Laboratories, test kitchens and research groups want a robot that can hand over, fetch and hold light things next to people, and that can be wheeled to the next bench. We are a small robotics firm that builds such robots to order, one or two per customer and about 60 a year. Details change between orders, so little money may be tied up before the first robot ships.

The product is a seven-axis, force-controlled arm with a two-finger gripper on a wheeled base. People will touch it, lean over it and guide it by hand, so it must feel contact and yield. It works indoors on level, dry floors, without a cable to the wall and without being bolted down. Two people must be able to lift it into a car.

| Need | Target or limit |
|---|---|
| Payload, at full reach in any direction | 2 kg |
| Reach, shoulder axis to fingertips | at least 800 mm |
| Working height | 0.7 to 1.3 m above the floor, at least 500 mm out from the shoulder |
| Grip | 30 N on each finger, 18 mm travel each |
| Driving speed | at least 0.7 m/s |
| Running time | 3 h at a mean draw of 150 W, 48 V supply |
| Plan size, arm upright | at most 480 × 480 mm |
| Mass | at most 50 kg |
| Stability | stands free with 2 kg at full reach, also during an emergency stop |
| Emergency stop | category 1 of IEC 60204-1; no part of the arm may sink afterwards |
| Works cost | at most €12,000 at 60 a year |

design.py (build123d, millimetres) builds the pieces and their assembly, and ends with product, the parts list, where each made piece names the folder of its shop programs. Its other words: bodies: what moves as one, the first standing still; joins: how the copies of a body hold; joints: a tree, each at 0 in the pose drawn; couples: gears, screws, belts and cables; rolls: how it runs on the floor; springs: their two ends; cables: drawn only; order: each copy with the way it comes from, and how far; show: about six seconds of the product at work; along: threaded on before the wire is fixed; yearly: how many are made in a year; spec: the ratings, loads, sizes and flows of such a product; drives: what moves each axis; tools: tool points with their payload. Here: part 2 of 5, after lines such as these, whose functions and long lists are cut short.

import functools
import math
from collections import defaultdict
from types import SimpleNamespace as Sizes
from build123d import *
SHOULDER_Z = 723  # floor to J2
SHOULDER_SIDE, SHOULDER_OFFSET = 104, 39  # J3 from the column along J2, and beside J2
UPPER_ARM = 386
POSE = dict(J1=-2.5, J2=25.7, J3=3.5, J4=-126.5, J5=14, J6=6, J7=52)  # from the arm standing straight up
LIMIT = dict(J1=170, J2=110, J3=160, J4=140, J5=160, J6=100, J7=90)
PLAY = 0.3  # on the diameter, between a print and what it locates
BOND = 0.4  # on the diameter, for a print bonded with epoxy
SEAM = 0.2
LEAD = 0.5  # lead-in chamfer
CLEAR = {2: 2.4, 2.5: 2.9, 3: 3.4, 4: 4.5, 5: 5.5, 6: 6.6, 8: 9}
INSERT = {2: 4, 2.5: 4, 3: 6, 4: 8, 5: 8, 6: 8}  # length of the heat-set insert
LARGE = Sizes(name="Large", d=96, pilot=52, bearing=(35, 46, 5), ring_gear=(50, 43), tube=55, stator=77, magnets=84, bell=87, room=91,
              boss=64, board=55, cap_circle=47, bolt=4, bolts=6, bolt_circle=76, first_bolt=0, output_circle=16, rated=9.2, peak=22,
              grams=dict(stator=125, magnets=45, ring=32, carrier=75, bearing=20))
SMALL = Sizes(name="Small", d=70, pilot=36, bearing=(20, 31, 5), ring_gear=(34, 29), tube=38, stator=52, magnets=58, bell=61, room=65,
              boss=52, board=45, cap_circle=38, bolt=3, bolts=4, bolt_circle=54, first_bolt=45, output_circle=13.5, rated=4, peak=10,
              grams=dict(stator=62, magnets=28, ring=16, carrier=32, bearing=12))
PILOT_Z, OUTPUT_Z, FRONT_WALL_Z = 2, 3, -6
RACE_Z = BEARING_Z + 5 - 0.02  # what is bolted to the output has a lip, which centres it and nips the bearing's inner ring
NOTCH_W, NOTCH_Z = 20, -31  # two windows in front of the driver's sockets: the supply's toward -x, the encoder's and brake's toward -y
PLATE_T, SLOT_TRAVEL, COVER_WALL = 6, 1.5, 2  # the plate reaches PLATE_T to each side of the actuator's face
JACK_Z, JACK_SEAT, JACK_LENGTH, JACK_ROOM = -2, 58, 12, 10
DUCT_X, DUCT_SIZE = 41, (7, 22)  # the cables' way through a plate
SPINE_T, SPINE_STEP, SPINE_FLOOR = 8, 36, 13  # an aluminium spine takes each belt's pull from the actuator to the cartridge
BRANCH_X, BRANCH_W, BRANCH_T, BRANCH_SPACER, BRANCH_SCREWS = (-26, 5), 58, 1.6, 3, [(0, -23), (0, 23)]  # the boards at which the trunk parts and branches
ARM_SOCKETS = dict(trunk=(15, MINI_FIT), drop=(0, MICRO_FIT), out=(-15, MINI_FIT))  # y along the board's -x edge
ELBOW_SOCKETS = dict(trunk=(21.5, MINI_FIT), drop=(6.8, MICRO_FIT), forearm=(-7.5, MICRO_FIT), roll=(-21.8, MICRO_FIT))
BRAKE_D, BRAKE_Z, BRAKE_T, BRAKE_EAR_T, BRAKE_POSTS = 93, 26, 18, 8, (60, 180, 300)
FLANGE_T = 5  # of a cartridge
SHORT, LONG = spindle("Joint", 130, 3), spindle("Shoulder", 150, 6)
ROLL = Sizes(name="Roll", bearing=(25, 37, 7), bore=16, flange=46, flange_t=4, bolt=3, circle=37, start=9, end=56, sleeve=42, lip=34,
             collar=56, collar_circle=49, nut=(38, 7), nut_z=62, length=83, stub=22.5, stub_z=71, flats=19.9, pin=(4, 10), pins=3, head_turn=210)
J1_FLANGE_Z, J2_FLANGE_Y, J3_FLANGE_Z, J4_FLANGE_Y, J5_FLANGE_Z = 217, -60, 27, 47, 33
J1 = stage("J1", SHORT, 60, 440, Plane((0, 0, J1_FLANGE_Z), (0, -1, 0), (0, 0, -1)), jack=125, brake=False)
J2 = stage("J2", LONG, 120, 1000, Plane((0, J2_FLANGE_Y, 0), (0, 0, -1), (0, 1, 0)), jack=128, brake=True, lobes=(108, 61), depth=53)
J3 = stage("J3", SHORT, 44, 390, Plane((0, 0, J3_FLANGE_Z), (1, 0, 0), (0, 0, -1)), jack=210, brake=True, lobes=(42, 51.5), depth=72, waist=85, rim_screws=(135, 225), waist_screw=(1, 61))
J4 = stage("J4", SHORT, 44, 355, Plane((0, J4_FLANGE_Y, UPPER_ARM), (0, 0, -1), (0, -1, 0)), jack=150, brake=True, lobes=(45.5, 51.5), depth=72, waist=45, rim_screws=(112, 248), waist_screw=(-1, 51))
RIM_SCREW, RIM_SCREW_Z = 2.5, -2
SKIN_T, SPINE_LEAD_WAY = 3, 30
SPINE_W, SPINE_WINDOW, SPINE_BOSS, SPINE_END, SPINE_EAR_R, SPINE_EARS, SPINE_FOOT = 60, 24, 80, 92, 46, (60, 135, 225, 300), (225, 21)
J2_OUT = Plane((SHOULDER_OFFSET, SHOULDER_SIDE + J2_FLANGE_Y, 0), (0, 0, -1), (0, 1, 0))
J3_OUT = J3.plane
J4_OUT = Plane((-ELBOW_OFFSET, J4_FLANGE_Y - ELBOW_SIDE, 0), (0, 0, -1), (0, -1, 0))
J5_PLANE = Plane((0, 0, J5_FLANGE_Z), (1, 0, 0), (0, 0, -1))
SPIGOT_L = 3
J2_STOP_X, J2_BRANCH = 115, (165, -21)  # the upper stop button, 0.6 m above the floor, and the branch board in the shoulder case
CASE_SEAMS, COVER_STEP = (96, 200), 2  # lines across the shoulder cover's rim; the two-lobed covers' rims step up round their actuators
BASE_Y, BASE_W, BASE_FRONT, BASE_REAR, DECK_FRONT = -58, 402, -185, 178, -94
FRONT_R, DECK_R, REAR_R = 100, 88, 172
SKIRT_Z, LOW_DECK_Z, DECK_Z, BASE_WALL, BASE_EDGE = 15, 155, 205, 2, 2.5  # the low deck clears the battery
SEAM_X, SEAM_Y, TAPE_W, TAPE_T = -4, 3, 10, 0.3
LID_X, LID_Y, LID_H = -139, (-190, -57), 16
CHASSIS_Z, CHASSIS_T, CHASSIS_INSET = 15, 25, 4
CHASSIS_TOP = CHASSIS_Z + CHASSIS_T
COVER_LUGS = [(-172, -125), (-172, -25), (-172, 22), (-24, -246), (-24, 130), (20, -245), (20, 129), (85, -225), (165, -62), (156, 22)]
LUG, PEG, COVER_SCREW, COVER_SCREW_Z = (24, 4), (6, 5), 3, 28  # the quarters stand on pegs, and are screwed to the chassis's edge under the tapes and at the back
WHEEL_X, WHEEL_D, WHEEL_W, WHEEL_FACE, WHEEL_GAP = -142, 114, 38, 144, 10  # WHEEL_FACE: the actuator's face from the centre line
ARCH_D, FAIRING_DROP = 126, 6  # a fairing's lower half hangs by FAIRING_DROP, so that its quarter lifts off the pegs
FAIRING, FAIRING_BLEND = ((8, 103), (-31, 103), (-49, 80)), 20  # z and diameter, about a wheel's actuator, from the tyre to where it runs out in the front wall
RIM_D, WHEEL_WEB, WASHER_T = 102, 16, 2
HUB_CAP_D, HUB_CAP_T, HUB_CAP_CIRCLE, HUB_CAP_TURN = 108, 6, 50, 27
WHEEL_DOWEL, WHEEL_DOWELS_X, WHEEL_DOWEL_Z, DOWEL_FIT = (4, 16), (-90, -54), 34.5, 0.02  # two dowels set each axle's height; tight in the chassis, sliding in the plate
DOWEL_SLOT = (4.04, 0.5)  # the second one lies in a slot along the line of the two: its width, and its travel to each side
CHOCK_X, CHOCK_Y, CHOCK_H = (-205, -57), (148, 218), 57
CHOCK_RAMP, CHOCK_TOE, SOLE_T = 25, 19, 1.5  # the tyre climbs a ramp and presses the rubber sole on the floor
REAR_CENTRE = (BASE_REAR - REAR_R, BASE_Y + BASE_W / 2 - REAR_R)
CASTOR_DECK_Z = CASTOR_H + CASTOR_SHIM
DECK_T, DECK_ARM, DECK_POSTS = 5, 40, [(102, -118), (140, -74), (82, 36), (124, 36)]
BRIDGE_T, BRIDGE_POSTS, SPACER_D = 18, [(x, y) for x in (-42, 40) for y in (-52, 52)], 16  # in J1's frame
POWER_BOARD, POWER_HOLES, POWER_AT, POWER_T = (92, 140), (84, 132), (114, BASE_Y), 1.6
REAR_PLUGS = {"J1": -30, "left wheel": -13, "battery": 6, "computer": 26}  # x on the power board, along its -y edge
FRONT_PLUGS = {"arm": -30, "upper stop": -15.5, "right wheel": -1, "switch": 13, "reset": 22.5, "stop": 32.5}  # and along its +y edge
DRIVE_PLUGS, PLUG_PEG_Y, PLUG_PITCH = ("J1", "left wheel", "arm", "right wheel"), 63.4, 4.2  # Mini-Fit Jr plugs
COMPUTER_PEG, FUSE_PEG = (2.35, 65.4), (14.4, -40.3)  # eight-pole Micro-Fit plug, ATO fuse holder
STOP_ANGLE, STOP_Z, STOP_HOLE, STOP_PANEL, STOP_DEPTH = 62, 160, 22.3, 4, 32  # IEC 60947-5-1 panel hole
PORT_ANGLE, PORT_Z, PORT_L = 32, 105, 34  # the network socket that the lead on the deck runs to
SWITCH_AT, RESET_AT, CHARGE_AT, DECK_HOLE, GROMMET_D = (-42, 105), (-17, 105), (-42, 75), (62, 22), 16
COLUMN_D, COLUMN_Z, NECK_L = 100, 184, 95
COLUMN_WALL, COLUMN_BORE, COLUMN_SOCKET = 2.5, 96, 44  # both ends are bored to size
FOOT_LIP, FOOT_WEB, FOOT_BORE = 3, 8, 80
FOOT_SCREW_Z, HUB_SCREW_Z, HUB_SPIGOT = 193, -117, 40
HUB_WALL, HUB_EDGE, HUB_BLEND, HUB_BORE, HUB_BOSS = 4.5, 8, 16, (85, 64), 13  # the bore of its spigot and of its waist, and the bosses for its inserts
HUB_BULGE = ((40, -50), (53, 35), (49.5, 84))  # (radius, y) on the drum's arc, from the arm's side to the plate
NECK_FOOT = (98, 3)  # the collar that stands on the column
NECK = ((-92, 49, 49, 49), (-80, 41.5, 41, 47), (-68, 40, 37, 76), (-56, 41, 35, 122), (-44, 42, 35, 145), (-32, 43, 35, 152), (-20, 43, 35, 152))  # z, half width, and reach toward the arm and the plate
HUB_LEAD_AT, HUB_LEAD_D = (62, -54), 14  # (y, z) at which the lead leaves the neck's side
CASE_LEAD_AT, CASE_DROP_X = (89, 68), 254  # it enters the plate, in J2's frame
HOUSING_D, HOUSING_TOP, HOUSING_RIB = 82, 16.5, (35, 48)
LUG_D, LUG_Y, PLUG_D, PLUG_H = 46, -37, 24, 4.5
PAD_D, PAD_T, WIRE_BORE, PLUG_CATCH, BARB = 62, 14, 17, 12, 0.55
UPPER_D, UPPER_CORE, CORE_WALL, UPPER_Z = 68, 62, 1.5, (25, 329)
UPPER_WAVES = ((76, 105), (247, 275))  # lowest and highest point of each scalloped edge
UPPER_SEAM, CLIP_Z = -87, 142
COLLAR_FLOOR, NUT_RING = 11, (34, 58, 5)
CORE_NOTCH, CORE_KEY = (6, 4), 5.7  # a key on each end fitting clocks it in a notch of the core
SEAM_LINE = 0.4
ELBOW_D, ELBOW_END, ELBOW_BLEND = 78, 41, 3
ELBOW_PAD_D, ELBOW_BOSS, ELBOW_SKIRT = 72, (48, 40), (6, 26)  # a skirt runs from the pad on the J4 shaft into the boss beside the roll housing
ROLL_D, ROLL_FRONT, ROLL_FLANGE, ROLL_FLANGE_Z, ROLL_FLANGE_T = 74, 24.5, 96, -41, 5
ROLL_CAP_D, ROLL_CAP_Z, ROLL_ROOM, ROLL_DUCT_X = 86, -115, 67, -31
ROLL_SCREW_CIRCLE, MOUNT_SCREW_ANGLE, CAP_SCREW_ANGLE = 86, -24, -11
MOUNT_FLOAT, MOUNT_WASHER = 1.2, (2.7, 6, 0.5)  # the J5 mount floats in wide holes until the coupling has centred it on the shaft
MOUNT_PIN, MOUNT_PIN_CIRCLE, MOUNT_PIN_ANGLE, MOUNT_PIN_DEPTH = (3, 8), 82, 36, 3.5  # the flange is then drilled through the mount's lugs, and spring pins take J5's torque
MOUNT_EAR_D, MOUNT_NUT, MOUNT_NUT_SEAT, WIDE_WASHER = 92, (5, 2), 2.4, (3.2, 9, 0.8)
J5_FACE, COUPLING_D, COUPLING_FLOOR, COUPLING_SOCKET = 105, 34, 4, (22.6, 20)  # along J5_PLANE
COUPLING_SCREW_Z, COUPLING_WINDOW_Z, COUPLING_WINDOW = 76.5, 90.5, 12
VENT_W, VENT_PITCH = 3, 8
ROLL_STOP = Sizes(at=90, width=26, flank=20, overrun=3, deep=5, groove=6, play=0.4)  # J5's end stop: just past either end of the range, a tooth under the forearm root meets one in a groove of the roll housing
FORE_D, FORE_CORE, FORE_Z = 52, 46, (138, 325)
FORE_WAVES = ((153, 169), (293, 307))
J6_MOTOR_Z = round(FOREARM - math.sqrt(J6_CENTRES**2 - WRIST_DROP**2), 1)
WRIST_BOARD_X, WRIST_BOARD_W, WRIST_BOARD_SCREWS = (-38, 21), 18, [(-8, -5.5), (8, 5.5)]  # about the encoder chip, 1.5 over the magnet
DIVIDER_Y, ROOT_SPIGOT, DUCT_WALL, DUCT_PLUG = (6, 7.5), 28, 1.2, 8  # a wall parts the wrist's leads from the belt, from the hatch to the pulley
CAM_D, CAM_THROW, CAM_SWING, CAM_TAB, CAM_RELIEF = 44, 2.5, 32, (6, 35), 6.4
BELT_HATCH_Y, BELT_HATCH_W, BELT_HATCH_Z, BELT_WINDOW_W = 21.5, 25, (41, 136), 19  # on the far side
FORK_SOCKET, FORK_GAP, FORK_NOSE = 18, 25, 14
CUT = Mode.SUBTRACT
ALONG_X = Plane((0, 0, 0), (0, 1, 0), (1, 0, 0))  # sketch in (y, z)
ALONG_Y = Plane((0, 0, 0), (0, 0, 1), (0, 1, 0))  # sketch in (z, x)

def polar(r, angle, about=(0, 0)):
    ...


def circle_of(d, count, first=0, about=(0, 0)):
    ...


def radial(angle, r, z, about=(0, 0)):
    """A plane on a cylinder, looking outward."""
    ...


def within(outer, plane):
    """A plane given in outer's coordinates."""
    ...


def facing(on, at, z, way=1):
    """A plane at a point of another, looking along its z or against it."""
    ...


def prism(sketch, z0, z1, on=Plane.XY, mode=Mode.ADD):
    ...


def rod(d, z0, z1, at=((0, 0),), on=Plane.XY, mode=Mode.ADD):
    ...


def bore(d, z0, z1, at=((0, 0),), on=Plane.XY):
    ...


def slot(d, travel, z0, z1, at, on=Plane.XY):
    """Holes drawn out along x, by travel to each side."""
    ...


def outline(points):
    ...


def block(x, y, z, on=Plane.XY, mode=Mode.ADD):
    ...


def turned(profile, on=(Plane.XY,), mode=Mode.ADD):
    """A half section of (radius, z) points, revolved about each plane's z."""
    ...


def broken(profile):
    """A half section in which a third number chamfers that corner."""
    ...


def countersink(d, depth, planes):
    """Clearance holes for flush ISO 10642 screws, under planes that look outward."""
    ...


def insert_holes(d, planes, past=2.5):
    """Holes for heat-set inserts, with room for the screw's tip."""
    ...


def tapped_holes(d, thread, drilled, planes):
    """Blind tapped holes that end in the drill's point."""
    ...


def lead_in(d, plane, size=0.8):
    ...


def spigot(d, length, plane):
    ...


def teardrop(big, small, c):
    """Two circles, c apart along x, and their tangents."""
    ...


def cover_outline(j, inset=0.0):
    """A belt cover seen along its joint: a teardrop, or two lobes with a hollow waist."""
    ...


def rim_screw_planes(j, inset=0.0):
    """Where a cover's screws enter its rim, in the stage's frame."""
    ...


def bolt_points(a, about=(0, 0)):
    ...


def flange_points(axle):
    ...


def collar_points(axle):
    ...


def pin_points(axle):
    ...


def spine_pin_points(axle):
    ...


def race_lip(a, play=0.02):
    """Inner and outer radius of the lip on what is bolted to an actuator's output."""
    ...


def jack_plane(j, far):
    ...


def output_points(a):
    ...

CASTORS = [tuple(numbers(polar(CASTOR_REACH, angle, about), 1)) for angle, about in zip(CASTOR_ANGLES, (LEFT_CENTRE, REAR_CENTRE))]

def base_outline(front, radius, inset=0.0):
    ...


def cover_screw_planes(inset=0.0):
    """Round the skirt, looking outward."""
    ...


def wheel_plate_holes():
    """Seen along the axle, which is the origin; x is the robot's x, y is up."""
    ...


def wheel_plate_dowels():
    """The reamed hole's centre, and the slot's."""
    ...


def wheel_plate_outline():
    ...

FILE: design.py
def make_wheel_plate():
    reamed, slotted = wheel_plate_dowels()
    with BuildPart() as p:
        prism(wheel_plate_outline(), 0, PLATE_T)
        for d, points in wheel_plate_holes().items():
            bore(d, 0, PLATE_T, points)
        bore(WHEEL_DOWEL[0] + DOWEL_FIT, 0, PLATE_T, [reamed])
        slot(*DOWEL_SLOT, 0, PLATE_T, [slotted])
    return p.part


def wheel_washer_outline():
    with BuildSketch() as s:
        Circle(16)
        with Locations(*output_points(LARGE)):
            Circle(CLEAR[LARGE.bolt] / 2, mode=CUT)
    return s.sketch


def make_wheel_washer():
    """Spreads the wheel's screws over its printed hub"""
    with BuildPart() as p:
        prism(wheel_washer_outline(), WHEEL_WEB, WHEEL_WEB + WASHER_T)
    return p.part


def power_points(about=(0, 0)):
    return [(about[0] + x * POWER_HOLES[0] / 2, about[1] + y * POWER_HOLES[1] / 2) for x in (-1, 1) for y in (-1, 1)]


def castor_deck_outline():
    with BuildSketch() as s:
        with Locations(POWER_AT):
            RectangleRounded(POWER_BOARD[0] + 4, POWER_BOARD[1] + 4, 6)
        for castor, posts in zip(CASTORS, (DECK_POSTS[:2], DECK_POSTS[2:])):
            for post in posts:
                SlotCenterPoint([(a + b) / 2 for a, b in zip(castor, post)], castor, DECK_ARM)
        with Locations((sum(x for x, _ in DECK_POSTS[2:]) / 2, DECK_POSTS[2][1] - DECK_ARM / 2)):
            Rectangle(DECK_POSTS[3][0] - DECK_POSTS[2][0] + DECK_ARM / 2, DECK_ARM)
        with Locations(*CASTORS, *DECK_POSTS):
            Circle(CLEAR[8] / 2, mode=CUT)
    return s.sketch


def make_castor_deck():
    with BuildPart() as p:
        prism(castor_deck_outline(), CASTOR_DECK_Z, CASTOR_DECK_Z + DECK_T)
        bore(3, CASTOR_DECK_Z, CASTOR_DECK_Z + DECK_T, power_points(POWER_AT))
    return p.part


def make_power_board():
    with BuildPart() as p:
        block((-POWER_BOARD[0] / 2, POWER_BOARD[0] / 2), (-POWER_BOARD[1] / 2, POWER_BOARD[1] / 2), (0, POWER_T))
        bore(3.2, 0, POWER_T, power_points())
        plugs = [(REAR_PLUGS[name], -PLUG_PEG_Y) if name in REAR_PLUGS else (FRONT_PLUGS[name], PLUG_PEG_Y) for name in DRIVE_PLUGS]
        bore(3, 0, POWER_T, [(x + side * PLUG_PITCH, y) for x, y in plugs for side in (1, -1)])
        bore(3, 0, POWER_T, [(REAR_PLUGS["computer"] + side * COMPUTER_PEG[0], -COMPUTER_PEG[1]) for side in (1, -1)])
        bore(2.4, 0, POWER_T, [FUSE_PEG])
    return p.part


def branch_board(sockets):
    """Passes the trunk on, and gives each thinner lead a socket and a fuse"""
    with BuildPart() as p:
        block(BRANCH_X, (-BRANCH_W / 2, BRANCH_W / 2), (0, BRANCH_T))
        bore(3.2, 0, BRANCH_T, BRANCH_SCREWS)
        bore(3, 0, BRANCH_T, [(BRANCH_X[0] + kind.peg_x, y + peg) for y, kind in sockets.values() for peg in kind.pegs])
    return p.part


def make_arm_branch_board():
    return branch_board(ARM_SOCKETS)


def make_elbow_branch_board():
    return branch_board(ELBOW_SOCKETS)


def branch_seat(j):
    """Where a branch board's spacers stand, in the stage's frame: on the shoulder's spine, or on the back of the brake."""
    return Plane((*J2_BRANCH, j.face + SPINE_T), (0, -1, 0)) if j is J2 else Plane((j.c, 0, j.face + BRAKE_Z + BRAKE_T), (1, 0, 0))


def make_wrist_board():
    """The trunk's last branch, with the fuses of J6 and J7 and the chip of J6's joint encoder"""
    with BuildPart() as p:
        block(WRIST_BOARD_X, (-WRIST_BOARD_W / 2, WRIST_BOARD_W / 2), (0, BRANCH_T))
        bore(2.2, 0, BRANCH_T, WRIST_BOARD_SCREWS)
    return p.part


BRIDGE_Z = (J1.face + PLATE_T - BRIDGE_T, J1.face + PLATE_T)
BRIDGE_SPACER_L, DECK_SPACER_L = J1_FLANGE_Z - BRIDGE_Z[1] - CHASSIS_TOP, CASTOR_DECK_Z - CHASSIS_TOP
SPACER_WALL = 3.5


def tube(d, wall, z0, z1):
    with BuildPart() as p:
        rod(d, z0, z1)
        bore(d - 2 * wall, z0, z1)
    return p.part


def make_bridge_spacer():
    return tube(SPACER_D, SPACER_WALL, 0, BRIDGE_SPACER_L)


def make_deck_spacer():
    return tube(SPACER_D, SPACER_WALL, 0, DECK_SPACER_L)


def bridge_outline():
    with BuildSketch() as s:
        RectangleRounded(108, 126, 10)
        with Locations((J1.c / 2, 0)):
            Rectangle(J1.c, 76)
        with Locations((J1.c, 0)):
            Circle(JACK_SEAT)
        fillet([v for v in s.vertices() if 30 < abs(v.Y) < 45], 6.5)
    return s.sketch


def make_bridge():
    """Carries the J1 cartridge and actuator; in the stage's frame."""
    with BuildPart() as p:
        prism(bridge_outline(), *BRIDGE_Z)
        actuator_seat(J1, Plane.XY, BRIDGE_Z[0])
        bore(SHORT.sleeve + 0.05, *BRIDGE_Z)
        bore(SHORT.collar + 0.6, SHORT.end - FLANGE_T, BRIDGE_Z[1])
        bore(SHORT.bolt, *BRIDGE_Z, collar_points(SHORT))
        bore(CLEAR[8], *BRIDGE_Z, BRIDGE_POSTS)
        bore(3, -JACK_LENGTH, 1, on=jack_plane(J1, JACK_SEAT))
    return p.part


def actuator_seat(j, on, top, thickness=PLATE_T):
    """A recess and slots, in which the actuator slides to tension its belt."""
    at = (j.c, 0)
    slot(LARGE.d + 0.6, SLOT_TRAVEL, top, j.face, [at], on)
    slot(LARGE.pilot + PLAY, SLOT_TRAVEL, j.face, j.face + thickness, [at], on)
    slot(CLEAR[LARGE.bolt], SLOT_TRAVEL, j.face, j.face + thickness, bolt_points(LARGE, at), on)


SPINE_Z = (J2.face - PLATE_T, J2.face - PLATE_T + SKIN_T, J2.face + SPINE_T)  # its boss, its underside, its top
SPINE_SCREWS = [*(polar(SPINE_EAR_R, angle) for angle in SPINE_EARS), *((SPINE_FOOT[0], side * SPINE_FOOT[1]) for side in (1, -1))]
SPINE_WINDOW_X = (62, CASE_DROP_X - 4)  # the centres of its ends
SPINE_BOARD_SCREWS = [tuple(branch_seat(J2).from_local_coords(at))[:2] for at in BRANCH_SCREWS]


def spine_outline():
    with BuildSketch() as s:
        Circle(SPINE_BOSS / 2)
        with Locations((J2.c / 2, 0)):
            Rectangle(J2.c, SPINE_W)
        with Locations((J2.c, 0)):
            Circle(SPINE_END / 2)
        for angle in SPINE_EARS:
            with Locations(polar(SPINE_EAR_R / 2, angle)):
                SlotCenterToCenter(SPINE_EAR_R, 10, rotation=angle)
        offset(amount=6.5)
        offset(amount=-6.5)
    return s.sketch


def make_shoulder_spine():
    """Takes the J2 belt's pull from the actuator to the cartridge; the printed plates hang on it.
    Its end is a fork: with the cover, the brake and the belt off, the actuator slides out down the column. In J2's frame"""
    (boss, low, top), (first, last) = SPINE_Z, SPINE_WINDOW_X
    with BuildPart() as p:
        prism(spine_outline(), low, top)
        rod(SPINE_BOSS, boss, low)
        actuator_seat(J2, Plane.XY, boss, SPINE_T)
        slot(LARGE.pilot + PLAY, SPINE_END / 4, low, top, [(J2.c + SPINE_END / 4, 0)])
        bore(LONG.sleeve + 0.05, boss, top)
        bore(LONG.collar + 0.6, LONG.end - FLANGE_T, top)
        bore(CLEAR[LONG.bolt], boss, top, collar_points(LONG))
        bore(LONG.pin[0], boss, top, spine_pin_points(LONG))
        slot(SPINE_WINDOW, (last - first) / 2, low, top, [((first + last) / 2, 0)])
        slot(SPINE_LEAD_WAY, first / 2, LONG.end, top, [(first / 2, 0)])  # for the encoder's lead
        bore(3, low, top, SPINE_SCREWS + SPINE_BOARD_SCREWS)
    return p.part


ARM_SPINE_Z, LEAD_WAY = (SHORT.face - PLATE_T, SHORT.face + SPINE_T), ((27, -15), (DUCT_X - 2, -8))


def lead_way():
    """From the ring encoder's socket to the duct."""
    with BuildSketch() as s:
        SlotCenterPoint([(a + b) / 2 for a, b in zip(*LEAD_WAY)], LEAD_WAY[1], 8)
    return s.sketch


def jack_room(j):
    """Lets the key reach the jack screw from the side."""
    with BuildSketch() as s:
        with Locations(polar(JACK_SEAT + 20, j.jack, (j.c, 0))):
            RectangleRounded(40, JACK_ROOM, 2.6, rotation=j.jack)
    return s.sketch


def spine_rim_taps(j):
    return RIM_SCREW, 6, 7, rim_screw_planes(j, COVER_WALL + SEAM)


def arm_spine(j):
    """Fills the mouth of a two-lobed cover, and carries the cartridge and the actuator. In the stage's frame"""
    low, top = ARM_SPINE_Z
    with BuildPart() as p:
        prism(cover_outline(j, COVER_WALL + SEAM), low, top)
        block((j.c - SPINE_STEP, j.c + 60), (-60, 60), (low, j.face), mode=CUT)
        actuator_seat(j, Plane.XY, low, SPINE_T)
        bore(SHORT.sleeve + 0.05, low, top)
        bore(SHORT.collar + 0.6, SHORT.end - FLANGE_T, top)
        bore(CLEAR[SHORT.bolt], low, top, collar_points(SHORT))
        bore(SHORT.pin[0], low, top, spine_pin_points(SHORT))
        prism(oval(0, DUCT_X), low, top, mode=CUT)
        prism(lead_way(), SHORT.end, top, mode=CUT)
        prism(jack_room(j), low, j.face + 1, mode=CUT)
        bore(3, -JACK_LENGTH, 1, on=jack_plane(j, JACK_SEAT))
        tapped_holes(*spine_rim_taps(j))
    return p.part


def make_upper_arm_spine():
    return arm_spine(J3)


def make_elbow_spine():
    return arm_spine(J4)


COLUMN_TOP = SHOULDER_Z - NECK_L
FOOT_ANGLES, HUB_ANGLES = range(0, 360, 60), range(45, 360, 90)


def foot_profile():
    """A cup whose web takes the J1 shaft's flange in a recess."""
    fit, low = COLUMN_BORE / 2 - 0.1, COLUMN_Z - FOOT_LIP
    return broken([(FOOT_BORE / 2, low, LEAD), (COLUMN_D / 2, low, LEAD), (COLUMN_D / 2, COLUMN_Z), (fit, COLUMN_Z), (fit, J1_FLANGE_Z + FOOT_WEB, 1), (12, J1_FLANGE_Z + FOOT_WEB, 1),
                   (12, J1_FLANGE_Z, 1), (SHORT.flange / 2 + 0.03, J1_FLANGE_Z), (SHORT.flange / 2 + 0.03, J1_FLANGE_Z - 2, LEAD), (FOOT_BORE / 2, J1_FLANGE_Z - 2)])


FOOT_PINS = circle_of(SHORT.circle, SHORT.pins, 30)


def make_column_foot():
    with BuildPart() as p:
        turned(foot_profile())
        bore(SHORT.bolt, J1_FLANGE_Z, J1_FLANGE_Z + FOOT_WEB, circle_of(SHORT.circle, 6))
        bore(SHORT.pin[0], J1_FLANGE_Z, J1_FLANGE_Z + FOOT_WEB, FOOT_PINS)
        for angle in FOOT_ANGLES:
            bore(5, -12, 0, on=radial(angle, COLUMN_D / 2, FOOT_SCREW_Z))
    return p.part


def column_holes():
    return [radial(a, COLUMN_D / 2, FOOT_SCREW_Z) for a in FOOT_ANGLES] + [radial(a, COLUMN_D / 2, SHOULDER_Z + HUB_SCREW_Z) for a in HUB_ANGLES]


def column_profile():
    outside, inside, seat = COLUMN_D / 2, COLUMN_D / 2 - COLUMN_WALL, COLUMN_BORE / 2
    low, high = COLUMN_Z + COLUMN_SOCKET, COLUMN_TOP - COLUMN_SOCKET
    return broken([(seat, COLUMN_Z, LEAD), (outside, COLUMN_Z, LEAD), (outside, COLUMN_TOP, LEAD), (seat, COLUMN_TOP, LEAD), (seat, high), (inside, high - 1), (inside, low + 1), (seat, low)])


def make_column():
    with BuildPart() as p:
        turned(column_profile())
        for plane in column_holes():
            bore(CLEAR[5], -4, 0, on=plane)
    return p.part


UPPER_CORE_Z, FORE_CORE_Z = (J3_FLANGE_Z + COLLAR_FLOOR, UPPER_Z[1]), (FORE_Z[0], FORE_Z[1] + FORK_SOCKET)


def link_core(d, ends):
    """A notch in each end, both in one line"""
    wide, deep = CORE_NOTCH
    with BuildSketch() as notches:
        with Locations(*((0, z) for z in ends)):
            SlotCenterToCenter(2 * deep, wide, rotation=90)
    with BuildPart() as p:
        add(tube(d, CORE_WALL, *ends))
        prism(notches.sketch, 0, d, ALONG_X, CUT)
    return p.part


def core_key(d, z, way, inside):
    """Stands in the core's notch, on a spigot inside the core or in a socket round it."""
    half, deep = CORE_KEY / 2, CORE_NOTCH[1]
    side = [(-half, z - way), (half, z - way), (half, z + way * deep), (half - 1.2, z + way * (deep + 1.5)), (1.2 - half, z + way * (deep + 1.5)), (-half, z + way * deep)]
    prism(outline(side[::way]), *((d / 2 - CORE_WALL - 1, d / 2 - SEAM) if inside else (d / 2 - CORE_WALL, d / 2 + 0.6)), ALONG_X)


def make_upper_core():
    return link_core(UPPER_CORE, UPPER_CORE_Z)


def make_forearm_core():
    return link_core(FORE_CORE, FORE_CORE_Z)


# ================================================================ base cover
@functools.cache
def base_skin(inset=0.0):
    """The stepped outer form of the base, or the same form further in."""
    edge = BASE_EDGE - 0.586 * min(inset, 3)
    with BuildPart() as low:
        prism(base_outline(BASE_FRONT, FRONT_R, inset), SKIRT_Z, LOW_DECK_Z - inset)
        chamfer(low.edges().group_by(Axis.Z)[-1], edge)
    with BuildPart() as p:
        prism(base_outline(DECK_FRONT, DECK_R, inset), SKIRT_Z, DECK_Z - inset)
        chamfer(p.edges().group_by(Axis.Z)[-1], edge)
        add(low.part)
    return p.part


def wheel_plane(side):
    """A wheel actuator's mounting face, looking outward, with its lead toward the rear."""
    return Plane((WHEEL_X, BASE_Y + side * WHEEL_FACE, WHEEL_D / 2), (-1, 0, 0), (0, side, 0))


STOP_PLANE, PORT_PLANE = radial(STOP_ANGLE, REAR_R + 0.5, STOP_Z, REAR_CENTRE), radial(PORT_ANGLE, REAR_R + 2, PORT_Z, REAR_CENTRE)
PORT_SCREWS = [(0, -16), (0, 16)]
SIDE_WALL = Plane((0, BASE_Y + BASE_W / 2, 0), (-1, 0, 0), (0, 1, 0))

HATCH = ((LID_X + 3, DECK_FRONT - 4), (LID_Y[0] + 3, LID_Y[1] - 3))


def fairing(side, inset=0.0):
    """A drum over a wheel's actuator, or the same form further in."""
    with BuildPart() as p:
        for z, d in FAIRING:
            with BuildSketch(facing(wheel_plane(side), (0, -side * FAIRING_DROP / 2), z)):
                SlotCenterToCenter(FAIRING_DROP, d - 2 * inset, rotation=90)
        loft(ruled=True)
        fillet(p.edges().filter_by(Plane.XZ).group_by(Axis.Y)[1], FAIRING_BLEND - inset)
    return p.part


@functools.cache
def base_cover():
    with BuildPart() as p:
        add([base_skin(), fairing(1), fairing(-1)])
        add([base_skin(BASE_WALL), fairing(1, BASE_WALL), fairing(-1, BASE_WALL)], mode=CUT)
        split(bisect_by=Plane.XY.offset(SKIRT_Z))
        rod(LUG[0], CHASSIS_TOP, CHASSIS_TOP + LUG[1], COVER_LUGS)
        for at in COVER_LUGS:
            spigot(*PEG, facing(Plane.XY, at, CHASSIS_TOP, -1))
        for plane in cover_screw_planes():
            block((-8, CHASSIS_TOP - COVER_SCREW_Z), (-4.2, 4.2), (-CHASSIS_INSET, -1), plane)
        countersink(COVER_SCREW, CHASSIS_INSET + 1, cover_screw_planes())
        for side in (1, -1):  # a rib behind each wheel arch
            block((-64, -58), [BASE_Y + side * (BASE_W / 2 - inset) for inset in (1, 10)], (SKIRT_Z, LOW_DECK_Z - BASE_WALL))
        bore(COLUMN_D + 3, DECK_Z - 5, DECK_Z)
        bore(GROMMET_D, DECK_Z - 5, DECK_Z, [DECK_HOLE])
        for side in (1, -1):
            bore(ARCH_D, FAIRING[0][0], 80, on=wheel_plane(side))
            block((-ARCH_D / 2, ARCH_D / 2), (0, -side * ARCH_D / 2), (FAIRING[0][0], 80), wheel_plane(side), CUT)
        block(*HATCH, (LOW_DECK_Z - BASE_WALL, LOW_DECK_Z), mode=CUT)
        rod(36, -STOP_PANEL, 0, on=STOP_PLANE)
        bore(STOP_HOLE, -STOP_PANEL, 0, on=STOP_PLANE)
        block((-18, 18), (-22, 22), (-9, 0), PORT_PLANE)
        insert_holes(3, [facing(PORT_PLANE, at, 0) for at in PORT_SCREWS], past=4)
        x, z = SWITCH_AT
        block((-x - 9.6, -x + 9.6), (z - 6.45, z + 6.45), (-BASE_WALL, 0), SIDE_WALL, CUT)
        bore(8.2, -BASE_WALL, 0, [(-CHARGE_AT[0], CHARGE_AT[1])], SIDE_WALL)
        bore(12.2, -BASE_WALL, 0, [(-RESET_AT[0], RESET_AT[1])], SIDE_WALL)
    return p.part


def cover_segment(x_side, y_side):
    with BuildPart() as p:
        add(base_cover())
        block((SEAM_X + x_side * SEAM, x_side * 300), (SEAM_Y + y_side * SEAM, y_side * 300), (0, 300), mode=Mode.INTERSECT)
    return p.part


def make_front_left_cover():
    return cover_segment(-1, -1)


def make_front_right_cover():
    return cover_segment(-1, 1)


def make_rear_left_cover():
    return cover_segment(1, -1)


def make_rear_right_cover():
    return cover_segment(1, 1)


def seam_tape(x, y):
    with BuildPart() as p:
        add(base_skin(-TAPE_T))
        block(x, y, (SKIRT_Z, 300), mode=Mode.INTERSECT)
        add(base_skin(), mode=CUT)
        bore(COLUMN_D + 3, DECK_Z - 5, DECK_Z + 5)
    return p.part


def make_deck_lid():
    """Closes the hatch over the battery's plugs; its lip sits in the hatch."""
    (x0, x1), (y0, y1) = HATCH
    top = LOW_DECK_Z + LID_H
    with BuildPart() as p:
        block((LID_X, DECK_FRONT - SEAM), LID_Y, (LOW_DECK_Z, top))
        chamfer(p.edges().group_by(Axis.Z)[-1], 1)
        block((x0 + SEAM, x1 - SEAM), (y0 + SEAM, y1 - SEAM), (LOW_DECK_Z - 5, LOW_DECK_Z))
        chamfer(p.edges().group_by(Axis.Z)[0], LEAD)
        block((x0 + 2, x1 - 2), (y0 + 2, y1 - 2), (LOW_DECK_Z - 5, top - 2), mode=CUT)
    return p.part


def chock_cradle():
    """About the axle, y up: the wall stands clear of the tyre, which meets only the two ramps."""
    r, slope = WHEEL_D / 2, math.radians(CHOCK_RAMP)
    vee = -(r + 0.1) / math.cos(slope)
    with BuildSketch() as s:
        Circle(r + 1.5)
        Polygon((0, vee), (WHEEL_D, vee + WHEEL_D * math.tan(slope)), (WHEEL_D, r), (-WHEEL_D, r), (-WHEEL_D, vee + WHEEL_D * math.tan(slope)), align=None, mode=Mode.INTERSECT)
        with Locations((0, -r)):
            Rectangle(2 * CHOCK_TOE, r)
    return s.sketch


CAP_FACE = WHEEL_FACE + WHEEL_GAP + WHEEL_W + HUB_CAP_T + 1


def chock(side):
    """An open box with a cradle, slid onto the wheel from outside."""
    (x0, x1), (inner, outer, cap_face) = CHOCK_X, (BASE_Y + side * y for y in (*CHOCK_Y, CAP_FACE))
    with BuildPart() as p:
        block((x0, x1), (inner, outer), (SOLE_T, CHOCK_H))
        fillet(p.edges().filter_by(Axis.Z), 3)
        chamfer(p.edges().group_by(Axis.Z)[-1], 1)
        prism(chock_cradle(), 0, CAP_FACE - CHOCK_Y[0], Plane((WHEEL_X, max(inner, cap_face), WHEEL_D / 2), (1, 0, 0), (0, -1, 0)), CUT)
        block((WHEEL_X, x1), (inner, cap_face), (SKIRT_Z - 2, CHOCK_H), mode=CUT)
        block((WHEEL_X + WHEEL_D / 2 - 3, x1), (inner, outer - side * 11), (SKIRT_Z - 2, CHOCK_H), mode=CUT)
    return p.part


def sole_outline():
    """About the right wheel; turned over, it fits the left chock."""
    (x0, x1), (inner, outer) = CHOCK_X, CHOCK_Y
    with BuildSketch() as s:
        with Locations(((x0 + x1) / 2 - WHEEL_X, (inner + outer) / 2)):
            RectangleRounded(x1 - x0, outer - inner, 3)
        with Locations((0, inner)):
            Rectangle(2 * CHOCK_TOE, 2 * (CAP_FACE - inner), mode=CUT)
    return s.sketch


def make_chock_sole():
    with BuildPart() as p:
        prism(sole_outline(), 0, SOLE_T)
    return p.part


def make_left_chock():
    return chock(-1)


def make_right_chock():
    return chock(1)


def make_wheel():
    """In its actuator's frame."""
    face, (seat, race) = WHEEL_GAP + WHEEL_W, race_lip(LARGE, SEAM)
    with BuildPart() as p:
        turned(broken([(0, OUTPUT_Z), (seat, OUTPUT_Z), (seat, RACE_Z, 0.3), (race, RACE_Z), (race + 2, OUTPUT_Z + 1), (race + 2, WHEEL_GAP), (RIM_D / 2, WHEEL_GAP, 1), (RIM_D / 2, face), (RIM_D / 2 - 5, face), (RIM_D / 2 - 5, WHEEL_WEB, 4), (31, WHEEL_WEB, 4), (31, face), (18, face), (18, WHEEL_WEB), (0, WHEEL_WEB)]))
        bore(CLEAR[4], OUTPUT_Z, WHEEL_WEB, output_points(LARGE))
        insert_holes(3, [facing(Plane.XY, at, face) for at in hub_cap_points()])
    return p.part


def hub_cap_points():
    return circle_of(HUB_CAP_CIRCLE, 4, HUB_CAP_TURN)


def make_hub_cap():
    with BuildPart() as p:
        turned(broken([(0, 0), (HUB_CAP_D / 2, 0), (HUB_CAP_D / 2, HUB_CAP_T, 4), (0, HUB_CAP_T)]))
        countersink(3, HUB_CAP_T, [facing(Plane.XY, at, HUB_CAP_T) for at in hub_cap_points()])
    return p.part


# ================================================================ housings and belt covers
def cartridge_seat(axle, on):
    bore(axle.sleeve + PLAY, axle.start - 2, axle.end, on=on)
    bore(axle.collar + 0.6, axle.end - FLANGE_T, axle.end + 10, on=on)
    lead_in(axle.sleeve + PLAY, on.offset(axle.end - FLANGE_T))
    insert_holes(axle.bolt, [facing(on, at, axle.end - FLANGE_T) for at in collar_points(axle)])


def spine_seat(axle, on):
    """Under a spine: the cartridge's bore, inserts for its screws, and holes for the pins that take the torque."""
    under = axle.face - PLATE_T
    bore(axle.sleeve + PLAY, axle.start - 2, under, on=on)
    lead_in(axle.sleeve + PLAY, on.offset(under))
    insert_holes(axle.bolt, [facing(on, at, under) for at in collar_points(axle)], past=6)
    bore(axle.pin[0], under - SPINE_FLOOR - 1, under, spine_pin_points(axle), on)


def shaft_seat(axle, on, depth, inserts=True):
    """Where a shaft's flange is screwed on: a pilot in its bore, six screws, the pins, and the cable's way."""
    spigot(axle.bore - PLAY, SPIGOT_L, on)
    if inserts:
        insert_holes(axle.bolt, [facing(on, at, 0) for at in flange_points(axle)], past=1.5)
    else:
        bore(CLEAR[axle.bolt], -depth, 0, flange_points(axle), on)
    bore(axle.pin[0], axle.flange_t - axle.pin[1] - 1.5, 0, pin_points(axle), on)
    bore(axle.bore - 8 if axle.bore > 20 else axle.bore - 5, -depth, SPIGOT_L, on=on)


def plate_fittings(j, on):
    """The actuator's seat, the jack screw's insert, and inserts for the cover."""
    actuator_seat(j, on, j.face - PLATE_T - 1)
    jack = within(on, jack_plane(j, JACK_SEAT))
    insert_holes(3, [jack], past=5)
    bore(4.6, 0, 60, on=jack)
    insert_holes(RIM_SCREW, [within(on, plane) for plane in rim_screw_planes(j, COVER_WALL + SEAM)], past=3)


def oval(grow, x):
    with BuildSketch() as s:
        with Locations((x, 0)):
            SlotOverall(DUCT_SIZE[1] + grow, DUCT_SIZE[0] + grow, rotation=90)
    return s.sketch


def duct(j, x, start, on):
    """The cables' way into a belt cover."""
    prism(oval(0, x), start, j.face + PLATE_T, on, CUT)


def cover_top(j):
    return j.face - PLATE_T + j.depth


def belt_cover(j):
    rim, top = j.face - PLATE_T, cover_top(j)
    start = rim if j is J2 else rim - COVER_STEP
    with BuildPart() as p:
        prism(cover_outline(j), start, top)
        chamfer(p.edges().group_by(Axis.Z)[-1], 1.5)
        prism(cover_outline(j, COVER_WALL), start, top - COVER_WALL, mode=CUT)
        if j is not J2:
            block((-60, j.c - SPINE_STEP), (-60, 60), (start, rim), mode=CUT)
        countersink(RIM_SCREW, COVER_WALL + 1, rim_screw_planes(j))
    return p.part


J2_STOP = facing(Plane.XY, (J2_STOP_X, 0), cover_top(J2))


def make_shoulder_cover():
    """It carries the half ring that closes the case below the actuator, so that taking it off opens the actuator's way out."""
    face, under, _ = SPINE_Z
    with BuildSketch() as half_ring:
        with Locations((J2.c, 0)):
            Circle(J2.lobes[1] - 1)
            SlotCenterToCenter(2 * SLOT_TRAVEL, LARGE.d + 0.6, mode=CUT)
        split(bisect_by=Plane.YZ.offset(J2.c + SEAM))
    with BuildSketch() as seams:
        with Locations(*((x, 0) for x in CASE_SEAMS)):
            Rectangle(SEAM_LINE, 2 * J2.lobes[0])
        add(cover_outline(J2, SEAM_LINE), mode=CUT)
    with BuildPart() as p:
        add(belt_cover(J2))
        prism(half_ring.sketch, face, under)
        prism(seams.sketch, face, cover_top(J2), mode=CUT)
        rod(36, -STOP_PANEL, -1, on=J2_STOP)
        bore(STOP_HOLE, -STOP_PANEL, 0, on=J2_STOP)
    return p.part


def make_upper_arm_cover():
    return belt_cover(J3)


def make_elbow_cover():
    return belt_cover(J4)


@functools.cache
def shoulder_plate():
    """A skin with a rim and ribs round the spine, in J2's frame."""
    face, under, _ = SPINE_Z
    with BuildSketch() as pockets:
        add(cover_outline(J2, 11))
        with Locations((J2.c, 0)):
            Circle(68, mode=CUT)
            with PolarLocations(80, 1, J2.jack):
                Rectangle(120, 10, mode=CUT)
        with Locations((0, 0), (65, 0), (130, 0), (195, 0)):
            Rectangle(6, 300, mode=CUT)
        with PolarLocations(60, 2, 160, 80):
            Rectangle(120, 4, mode=CUT)
    with BuildSketch() as bed:
        add(spine_outline())
        offset(amount=PLAY)
    with BuildPart() as p:
        prism(cover_outline(J2, COVER_WALL + SEAM), J2.face - PLATE_T, J2.face + PLATE_T)
        prism(Sketch([pocket for pocket in pockets.faces() if pocket.area > 150]), under, J2.face + PLATE_T, mode=CUT)
        prism(bed.sketch, under, J2.face + PLATE_T, mode=CUT)
        bore(SPINE_BOSS + PLAY, face, under)
        countersink(3, SKIN_T, [facing(Plane.XY, at, face, -1) for at in SPINE_SCREWS])
        plate_fittings(J2, Plane.XY)
        slot(LARGE.d + 0.6, SLOT_TRAVEL, J2.face, J2.face + PLATE_T, [(J2.c, 0)])
        bore(12, J2.face - PLATE_T, J2.face + PLATE_T, [CASE_LEAD_AT])
        duct(J2, CASE_DROP_X, J2.face - PLATE_T, Plane.XY)
    return p.part


def shoulder_plate_half(side):
    with BuildPart() as p:
        add(shoulder_plate())
        block((side * SEAM / 2, side * J2.c), (-200, 200), (0, 300), mode=Mode.INTERSECT)
    return p.part


def make_upper_shoulder_plate():
    return shoulder_plate_half(-1)


def make_lower_shoulder_plate():
    return shoulder_plate_half(1)


def hub_drum(inset=0.0):
    """A barrel round the J2 axis, rounded off toward the arm; or the same form further in."""
    arc = [(r - inset, y) for r, y in HUB_BULGE]
    with BuildPart() as p:
        with BuildSketch() as s:
            with BuildLine():
                ThreePointArc(*arc)
                Polyline(arc[-1], (0, arc[-1][1]), (0, arc[0][1]), arc[0])
            make_face()
            fillet(s.vertices().sort_by_distance((*arc[0], 0))[0], HUB_EDGE)
        revolve(axis=Axis.Y)
    return p.part


def hub_neck(sections, inset=0.0):
    """It rises from the column through a waist, and swells out under the drum to the plate."""
    with BuildPart() as p:
        for z, half, back, reach in sections:
            with BuildSketch(Plane.XY.offset(z + inset)):
                with BuildLine():
                    EllipticalCenterArc((0, 0), half - inset, back - 1.5 * inset, start_angle=180, arc_size=180)
                    EllipticalCenterArc((0, 0), half - inset, reach - 2 * inset, start_angle=0, arc_size=180)
                make_face()
        loft()
    return p.part


def make_shoulder_hub():
    """Its spigot is bonded and screwed into the column."""
    (_, front), _, (_, plate) = HUB_BULGE
    fit, foot, waist = COLUMN_BORE - PLAY, -NECK_L - HUB_SPIGOT, NECK[1][0]
    with BuildPart() as room:
        add([hub_drum(HUB_WALL), hub_neck(NECK[1:], HUB_WALL)])
        block((-60, 60), (front + 9, plate - SPINE_FLOOR), (-NECK_L, 60), mode=Mode.INTERSECT)
    with BuildPart() as p:
        add([hub_drum(), hub_neck(NECK)])
        split(bisect_by=Plane.XZ.offset(-plate))
        fillet(p.faces().filter_by(GeomType.REVOLUTION).edges().filter_by(GeomType.BSPLINE), HUB_BLEND)
        rod(NECK_FOOT[0], -NECK_L, NECK_FOOT[1] - NECK_L)
        spigot(fit, HUB_SPIGOT, facing(Plane.XY, (0, 0), -NECK_L, -1))
        add(room.part, mode=CUT)
        turned([(0, foot), (HUB_BORE[0] / 2, foot), (HUB_BORE[0] / 2, -NECK_L), (HUB_BORE[1] / 2, waist), (HUB_BORE[1] / 2, waist + 2 * HUB_WALL), (0, waist + 2 * HUB_WALL)], mode=CUT)
        spine_seat(LONG, J2.plane)
        screws = [radial(a, fit / 2 - 0.2, HUB_SCREW_Z) for a in HUB_ANGLES]
        for plane in screws:
            rod(HUB_BOSS, -INSERT[5] - 2, -2, on=plane)
        insert_holes(5, screws, past=4)
        bore(HUB_LEAD_D, -60, 0, [HUB_LEAD_AT], ALONG_X)
    return p.part


def shoulder_lug():
    """Grows out of the housing's side, round the J2 axis."""
    with BuildPart() as p:
        prism(teardrop(LUG_D / 2, HOUSING_TOP - 2, SHOULDER_OFFSET), LUG_Y, 32, Plane((SHOULDER_OFFSET, 0, 0), (-1, 0, 0), (0, 1, 0)))
        chamfer(p.edges().group_by(Axis.Y)[0], 1.5)
    return p.part


PLUG_PLANE = facing(ALONG_Y, (0, SHOULDER_OFFSET), LUG_Y, -1)


def make_upper_arm_housing():
    """Hangs on the J2 shaft, and carries the J3 cartridge and spine."""
    plate, (rib_x, rib_d) = J3_FLANGE_Z - J3.face + PLATE_T, HOUSING_RIB
    with BuildPart() as p:
        prism(teardrop(HOUSING_D / 2, rib_d / 2, rib_x), plate, HOUSING_TOP)
        chamfer(p.edges().group_by(Axis.Z)[-1], 2)
        add(shoulder_lug())
        rod(PAD_D, -PAD_T, 0, on=J2_OUT)
        bore(UPPER_D + 2, HOUSING_TOP, 40)
        rod(UPPER_D - 1, HOUSING_TOP, UPPER_Z[0] - 1)
        bore(SHORT.flange + 2, HOUSING_TOP, 40)
        prism(teardrop(HOUSING_D / 2 - 3, rib_d / 2 - 3, rib_x), plate + SPINE_FLOOR, -30, mode=CUT)
        spine_seat(SHORT, J3.plane)
        shaft_seat(LONG, J2_OUT, 90)
        catch = [(0, 0), (WIRE_BORE / 2, -PLUG_CATCH + SEAM), (WIRE_BORE / 2 + 0.8, -PLUG_CATCH + SEAM - 0.8), (WIRE_BORE / 2 + 0.8, -PLUG_CATCH - 4), (0, -PLUG_CATCH - 4)]
        turned(catch, [PLUG_PLANE], CUT)
        bore(14, -32, 0, [(DUCT_X, 0)])
        duct(J3, DUCT_X, J3.face - 22, J3.plane)
        block((DUCT_X, rib_x + rib_d), (-DUCT_SIZE[1] / 2, DUCT_SIZE[1] / 4), (J3.face + NOTCH_Z - 4, J3.face + NOTCH_Z + 6), J3.plane, CUT)
    return p.part


def make_shoulder_plug():
    """Snaps into the cable way on the J2 axis with six barbed fingers, whose ramps let it be prised out."""
    outside, barb, end = (WIRE_BORE - PLAY) / 2, WIRE_BORE / 2 + BARB, -PLUG_CATCH - 3
    with BuildPart() as p:
        turned(broken([(0, PLUG_H), (PLUG_D / 2, PLUG_H, 1.2), (PLUG_D / 2, 0), (outside, 0), (outside, -PLUG_CATCH), (barb, outside - barb - PLUG_CATCH), (outside - 0.3, end), (outside - 1.2, end), (outside - 2.2, 0), (0, 0)]))
        for angle in (0, 60, 120):
            block((-PLUG_D / 2, PLUG_D / 2), (-1, 1), (end, 0), Plane.XY.rotated((0, 0, angle)), CUT)
    return p.part


def make_elbow_housing():
    """Bonded into the upper core; carries the J4 cartridge and spine."""
    plate, end, inner = J4.face - PLATE_T, J4_FLANGE_Y - ELBOW_END, UPPER_CORE - 2 * CORE_WALL - BOND
    with BuildPart() as p:
        turned(broken([(0, end), (ELBOW_D / 2, end, 1.5), (ELBOW_D / 2, plate), (0, plate)]), [J4.plane])
        rod(UPPER_D, UPPER_Z[1], UPPER_ARM)
        fillet(p.edges().filter_by(GeomType.BSPLINE), ELBOW_BLEND)
        spigot(inner, 36, facing(Plane.XY, (0, 0), UPPER_Z[1], -1))
        prism(oval(4, DUCT_X - 0.5), 60, plate, J4.plane)
        core_key(UPPER_CORE, UPPER_Z[1], -1, True)
        bore(SHORT.flange + 3, 0, SHORT.start, on=J4.plane)
        bore(ELBOW_D - 7, SHORT.start + 10, plate - SPINE_FLOOR, on=J4.plane)
        bore(inner - 8, UPPER_Z[1] - 36, UPPER_ARM - 15)
        spine_seat(SHORT, J4.plane)
        duct(J4, DUCT_X, 55, J4.plane)
        block((DUCT_X, DUCT_X + 8), (-DUCT_SIZE[1] / 2 + 1, DUCT_SIZE[1] / 4), (J4.face + NOTCH_Z - 4, J4.face + NOTCH_Z + 12), J4.plane, CUT)
    return p.part


# ================================================================ tubular links
def scallop(d, waves, z):
    """Cuts away what lies between a scalloped edge and z. The upper arm's crests are bells on the x axis, the forearm's arches on the y axis."""
    (low, high), r = waves, d / 2
    half = [(0.42, 0.85), (0.7, 0.4), (1.03, 0)] if d == UPPER_D else [(0.5, 0.76), (1.03, 0)]
    points = [(u * r, low + v * (high - low)) for u, v in [*((-u, v) for u, v in half[::-1]), (0, 1), *half]]
    with BuildSketch() as s:
        with BuildLine():
            Spline(*points)
            Polyline(points[-1], (points[-1][0], z), (points[0][0], z), points[0])
        make_face()
    prism(s.sketch, -d, d, ALONG_X if d == UPPER_D else Plane.XZ, CUT)


def sleeve(d, core, z0, z1):
    rod(d, z0, z1)
    bore(core + BOND, z0, z1)


def shifted(waves, by):
    return waves[0] + by, waves[1] + by


def seam_lines(d, angle, z0, z1):
    for turn in (angle, angle + 180):
        block((d / 2 - SEAM_LINE, d), (-SEAM_LINE / 2, SEAM_LINE / 2), (z0, z1), Plane.XY.rotated((0, 0, turn)), CUT)


def make_root_collar():
    """The upper arm's end fitting: screwed to the J3 shaft, and bonded round the core."""
    with BuildPart() as p:
        rod(UPPER_D, UPPER_Z[0], 120)
        scallop(UPPER_D, UPPER_WAVES[0], 130)
        bore(UPPER_CORE + BOND, UPPER_CORE_Z[0], 120)
        bore(SHORT.flange + PLAY, UPPER_Z[0], J3_FLANGE_Z)
        shaft_seat(SHORT, J3_OUT, COLLAR_FLOOR, inserts=False)
        core_key(UPPER_CORE, UPPER_CORE_Z[0], 1, False)
        seam_lines(UPPER_D, UPPER_SEAM, UPPER_Z[0], 120)
    return p.part


def make_elbow_collar():
    with BuildPart() as p:
        sleeve(UPPER_D, UPPER_CORE, 230, UPPER_Z[1])
        scallop(UPPER_D, UPPER_WAVES[1], 220)
    return p.part


def upper_shell(side):
    with BuildPart() as p:
        sleeve(UPPER_D, UPPER_CORE, 60, 290)
        scallop(UPPER_D, shifted(UPPER_WAVES[0], SEAM), 50)
        scallop(UPPER_D, shifted(UPPER_WAVES[1], -SEAM), 300)
        block((-50, 50), (side * SEAM / 2, side * 50), (0, 400), Plane.XY.rotated((0, 0, UPPER_SEAM)), Mode.INTERSECT)
        if side < 0:  # a cleat for an outside hose or lead
            prism(outline([(32.5, CLIP_Z - 12), (43, CLIP_Z - 10), (43, CLIP_Z - 2), (32.5, CLIP_Z + 14)]), -4, 4, Plane((0, 0, 0), (*polar(1, 150), 0), (*polar(1, 60), 0)))
    return p.part


def make_front_shell():
    return upper_shell(-1)


def make_rear_shell():
    return upper_shell(1)


def make_forearm_collar():
    with BuildPart() as p:
        sleeve(FORE_D, FORE_CORE, FORE_Z[0], 180)
        scallop(FORE_D, FORE_WAVES[0], 190)
    return p.part


def make_wrist_collar():
    with BuildPart() as p:
        sleeve(FORE_D, FORE_CORE, 280, FORE_Z[1])
        scallop(FORE_D, FORE_WAVES[1], 270)
        seam_lines(FORE_D, -90, 280, FORE_Z[1])
    return p.part


def make_forearm_shell():
    with BuildPart() as p:
        sleeve(FORE_D, FORE_CORE, 140, 320)
        scallop(FORE_D, shifted(FORE_WAVES[0], SEAM), 130)
        scallop(FORE_D, shifted(FORE_WAVES[1], -SEAM), 330)
    return p.part


ROLL_BACK = ROLL_FLANGE_Z - ROLL_FLANGE_T
MOUNT_SEAT_Z = ROLL_BACK + 3


def roll_screw_points(first):
    return circle_of(ROLL_SCREW_CIRCLE, 4, first)


MOUNT_PINS = circle_of(MOUNT_PIN_CIRCLE, 4, MOUNT_PIN_ANGLE)


def stop_track(z0, z1, play=0.0):
    """Half section of the ring under the forearm root's skirt."""
    inside, outside = (ROLL.flange + PLAY) / 2 - play, FORE_D / 2 + play
    return [(inside, z0), (outside, z0), (outside, z1), (inside, z1)]


def stop_tooth(angle, width, root, tip, play=0.0):
    """It stands on that ring from one z to the other; its width is in degrees, halfway down the faces that meet."""
    middle, lean = (0, 0, ROLL_FRONT - ROLL_STOP.deep / 2), math.copysign(math.tan(math.radians(ROLL_STOP.flank)), tip - root)
    with BuildPart() as p:
        turned(stop_track(*sorted((root, tip)), play))
        for side in (1, -1):
            split(bisect_by=Plane(middle, z_dir=(*polar(1, angle + side * (width / 2 + 90)), lean)), keep=Keep.BOTTOM)
    return p.part


def make_roll_housing():
    """Hangs on the J4 shaft, and carries the J5 cartridge."""
    (boss, deep), (rim, skirt) = ELBOW_BOSS, ELBOW_SKIRT
    groove = (ROLL_FRONT - ROLL_STOP.groove, ROLL_FRONT, ROLL_STOP.play)
    with BuildPart() as p:
        turned(broken([(0, ROLL_FRONT), (ROLL_D / 2, ROLL_FRONT, 1.5), (ROLL_D / 2, ROLL_FLANGE_Z, 2), (ROLL_FLANGE / 2, ROLL_FLANGE_Z, 1), (ROLL_FLANGE / 2, ROLL_BACK), (0, ROLL_BACK)]))
        turned(broken([(0, -deep), (boss / 2, -deep, 3), (boss / 2, -skirt), (ELBOW_PAD_D / 2, -rim), (ELBOW_PAD_D / 2, 0), (0, 0)]), [J4_OUT])
        bore(SHORT.flange + 2, 0, 10, on=J4_OUT)
        bore(FORE_D + 3, ROLL_FRONT, 40)
        turned(stop_track(*groove), mode=CUT)
        add(stop_tooth(ROLL_STOP.at + 180, 360 - 2 * (LIMIT["J5"] + ROLL_STOP.overrun) - ROLL_STOP.width, *groove))
        bore(ROLL_ROOM, ROLL_BACK, J5_FLANGE_Z - ROLL.end + FLANGE_T)
        cartridge_seat(ROLL, J5_PLANE)
        shaft_seat(SHORT, J4_OUT, 37)
        slot(7, 2.5, -30, 0, [(0, 0)], Plane((ROLL_DUCT_X, -3, 0), (0, 1, 0), (0, 0, 1)))
        bore(2.8, -20, 0, on=radial(90 + POSE["J5"], ROLL_FLANGE / 2, J5_FLANGE_Z - COUPLING_SCREW_Z))  # for the key to the coupling's set screw
        countersink(RIM_SCREW, ROLL_FLANGE_T, [facing(Plane.XY, at, ROLL_FLANGE_Z) for at in roll_screw_points(CAP_SCREW_ANGLE)])
        bore(RIM_SCREW + MOUNT_FLOAT, ROLL_BACK, ROLL_FLANGE_Z, roll_screw_points(MOUNT_SCREW_ANGLE))
        bore(MOUNT_WASHER[1] + MOUNT_FLOAT, MOUNT_SEAT_Z, ROLL_FLANGE_Z + 2, roll_screw_points(MOUNT_SCREW_ANGLE))
        pin = MOUNT_PIN[0] / 2
        turned([(0, 0), (pin, 0), (pin, -MOUNT_PIN_DEPTH), (0, -MOUNT_PIN_DEPTH - 0.6 * pin)], [facing(Plane.XY, at, ROLL_BACK, -1) for at in MOUNT_PINS], CUT)
    return p.part


def mount_ears(grow):
    """Four for the screws and four for the pins, all inside the cap's rim."""
    with BuildSketch() as s:
        for first in (MOUNT_SCREW_ANGLE, MOUNT_PIN_ANGLE):
            with PolarLocations(42, 4, first):
                Rectangle(14 + grow, 9 + grow)
        Circle((MOUNT_EAR_D + grow) / 2, mode=Mode.INTERSECT)
    return s.sketch


def make_roll_motor_mount():
    """A cup that holds the J5 actuator behind the cable's loop"""
    face = J5_FLANGE_Z - J5_FACE
    with BuildSketch() as nut_traps:
        with PolarLocations(ROLL_SCREW_CIRCLE / 2, 4, MOUNT_SCREW_ANGLE):
            Rectangle(MOUNT_NUT[0] + 2, MOUNT_NUT[0] + SEAM)
    with BuildPart() as p:
        prism(mount_ears(0), ROLL_BACK - ROLL_FLANGE_T, ROLL_BACK)
        rod(ROLL_ROOM + 6, face, ROLL_BACK)
        bore(ROLL_ROOM, face + PLATE_T, ROLL_BACK)
        bore(SMALL.pilot + PLAY, face, face + PLATE_T)
        lead_in(SMALL.pilot + PLAY, facing(Plane.XY, (0, 0), face, -1))
        bore(CLEAR[SMALL.bolt], face, face + PLATE_T, bolt_points(SMALL))
        bore(CLEAR[RIM_SCREW], ROLL_BACK - ROLL_FLANGE_T, ROLL_BACK, roll_screw_points(MOUNT_SCREW_ANGLE))
        prism(nut_traps.sketch, ROLL_BACK - ROLL_FLANGE_T, ROLL_BACK - MOUNT_NUT_SEAT, mode=CUT)
        bore(MOUNT_PIN[0], ROLL_BACK - ROLL_FLANGE_T, ROLL_BACK, MOUNT_PINS)
        block((-40, -30), (-5, 7), (face + PLATE_T, ROLL_BACK), mode=CUT)
    return p.part

def make_roll_cap():
    lip, inside = ROLL_BACK - ROLL_FLANGE_T, ROLL_CAP_D / 2 - COVER_WALL + 0.2
    with BuildPart() as p:
        turned(broken([(0, ROLL_CAP_Z), (ROLL_CAP_D / 2, ROLL_CAP_Z, 1.5), (ROLL_CAP_D / 2, lip - 2, 2), (ROLL_FLANGE / 2, lip - 2, 1), (ROLL_FLANGE / 2, ROLL_BACK), (inside, ROLL_BACK), (inside, ROLL_CAP_Z + COVER_WALL), (0, ROLL_CAP_Z + COVER_WALL)]))
        rod(8, lip - 2, ROLL_BACK, roll_screw_points(CAP_SCREW_ANGLE))
        prism(mount_ears(MOUNT_FLOAT + PLAY), lip - SEAM, ROLL_BACK, mode=CUT)
        for k in range(-2, 3):  # vents for the J5 actuator, in the end and underneath
            slot(VENT_W, 24 - 3 * abs(k), ROLL_CAP_Z, ROLL_CAP_Z + COVER_WALL, [(0, k * VENT_PITCH)])
            slot(VENT_W, 16, -5, 1, [(0, 0)], radial(180 + 10 * k, ROLL_CAP_D / 2, (lip + ROLL_CAP_Z) / 2))
        insert_holes(RIM_SCREW, [facing(Plane.XY, at, ROLL_BACK) for at in roll_screw_points(CAP_SCREW_ANGLE)], past=1)
    return p.part


BELT_HATCH_SCREWS = [(BELT_HATCH_Z[0] + 6, 0), (BELT_HATCH_Z[1] - 6, 0)]  # in (z, x)
HATCH_LEGS = bolt_points(SMALL)[::2]
CORE_FIT, ROOT_END = FORE_CORE - 2 * CORE_WALL - BOND, FORE_Z[0] + ROOT_SPIGOT
ROOT_START, ROOT_ROOM = ROLL_FRONT + 1, CORE_FIT - 4.8


def segment(d, y):
    """What lies beyond y of a circle."""
    with BuildSketch() as s:
        Circle(d / 2)
        with Locations((0, y + d / 2)):
            Rectangle(d + 2, d, mode=Mode.INTERSECT)
    return s.sketch


def hatch_wings(wide, thick):
    """Two bands in the root's skin, from the hatch to its legs."""
    with BuildPart() as p:
        for z, x in HATCH_LEGS:
            block((0, x), (0, FORE_D), (J6_MOTOR_Z + z - wide / 2, J6_MOTOR_Z + z + wide / 2))
        bore(FORE_D - 2 * thick, *BELT_HATCH_Z)
    return p.part


def cam_room():
    """The cam's pocket, and the fan that its tab swings in."""
    with BuildSketch() as s:
        with Locations((0, -CAM_THROW + SEAM)):
            SlotCenterToCenter(2 * SEAM, CAM_D + SEAM, rotation=90)
        Polygon((0, 0), polar(50, 270 - CAM_SWING), polar(50, 270 + CAM_SWING), align=None)
        with PolarLocations(25, 2, 270 - CAM_SWING, 2 * CAM_SWING, endpoint=True):
            Rectangle(50, CAM_TAB[0])
        with Locations(*((x - math.copysign(CAM_RELIEF / 2, x), y) for x, y in bolt_points(SMALL) if y < 0)):  # it opens into the two nearest screw slots
            Circle(CAM_RELIEF / 2)
    return s.sketch
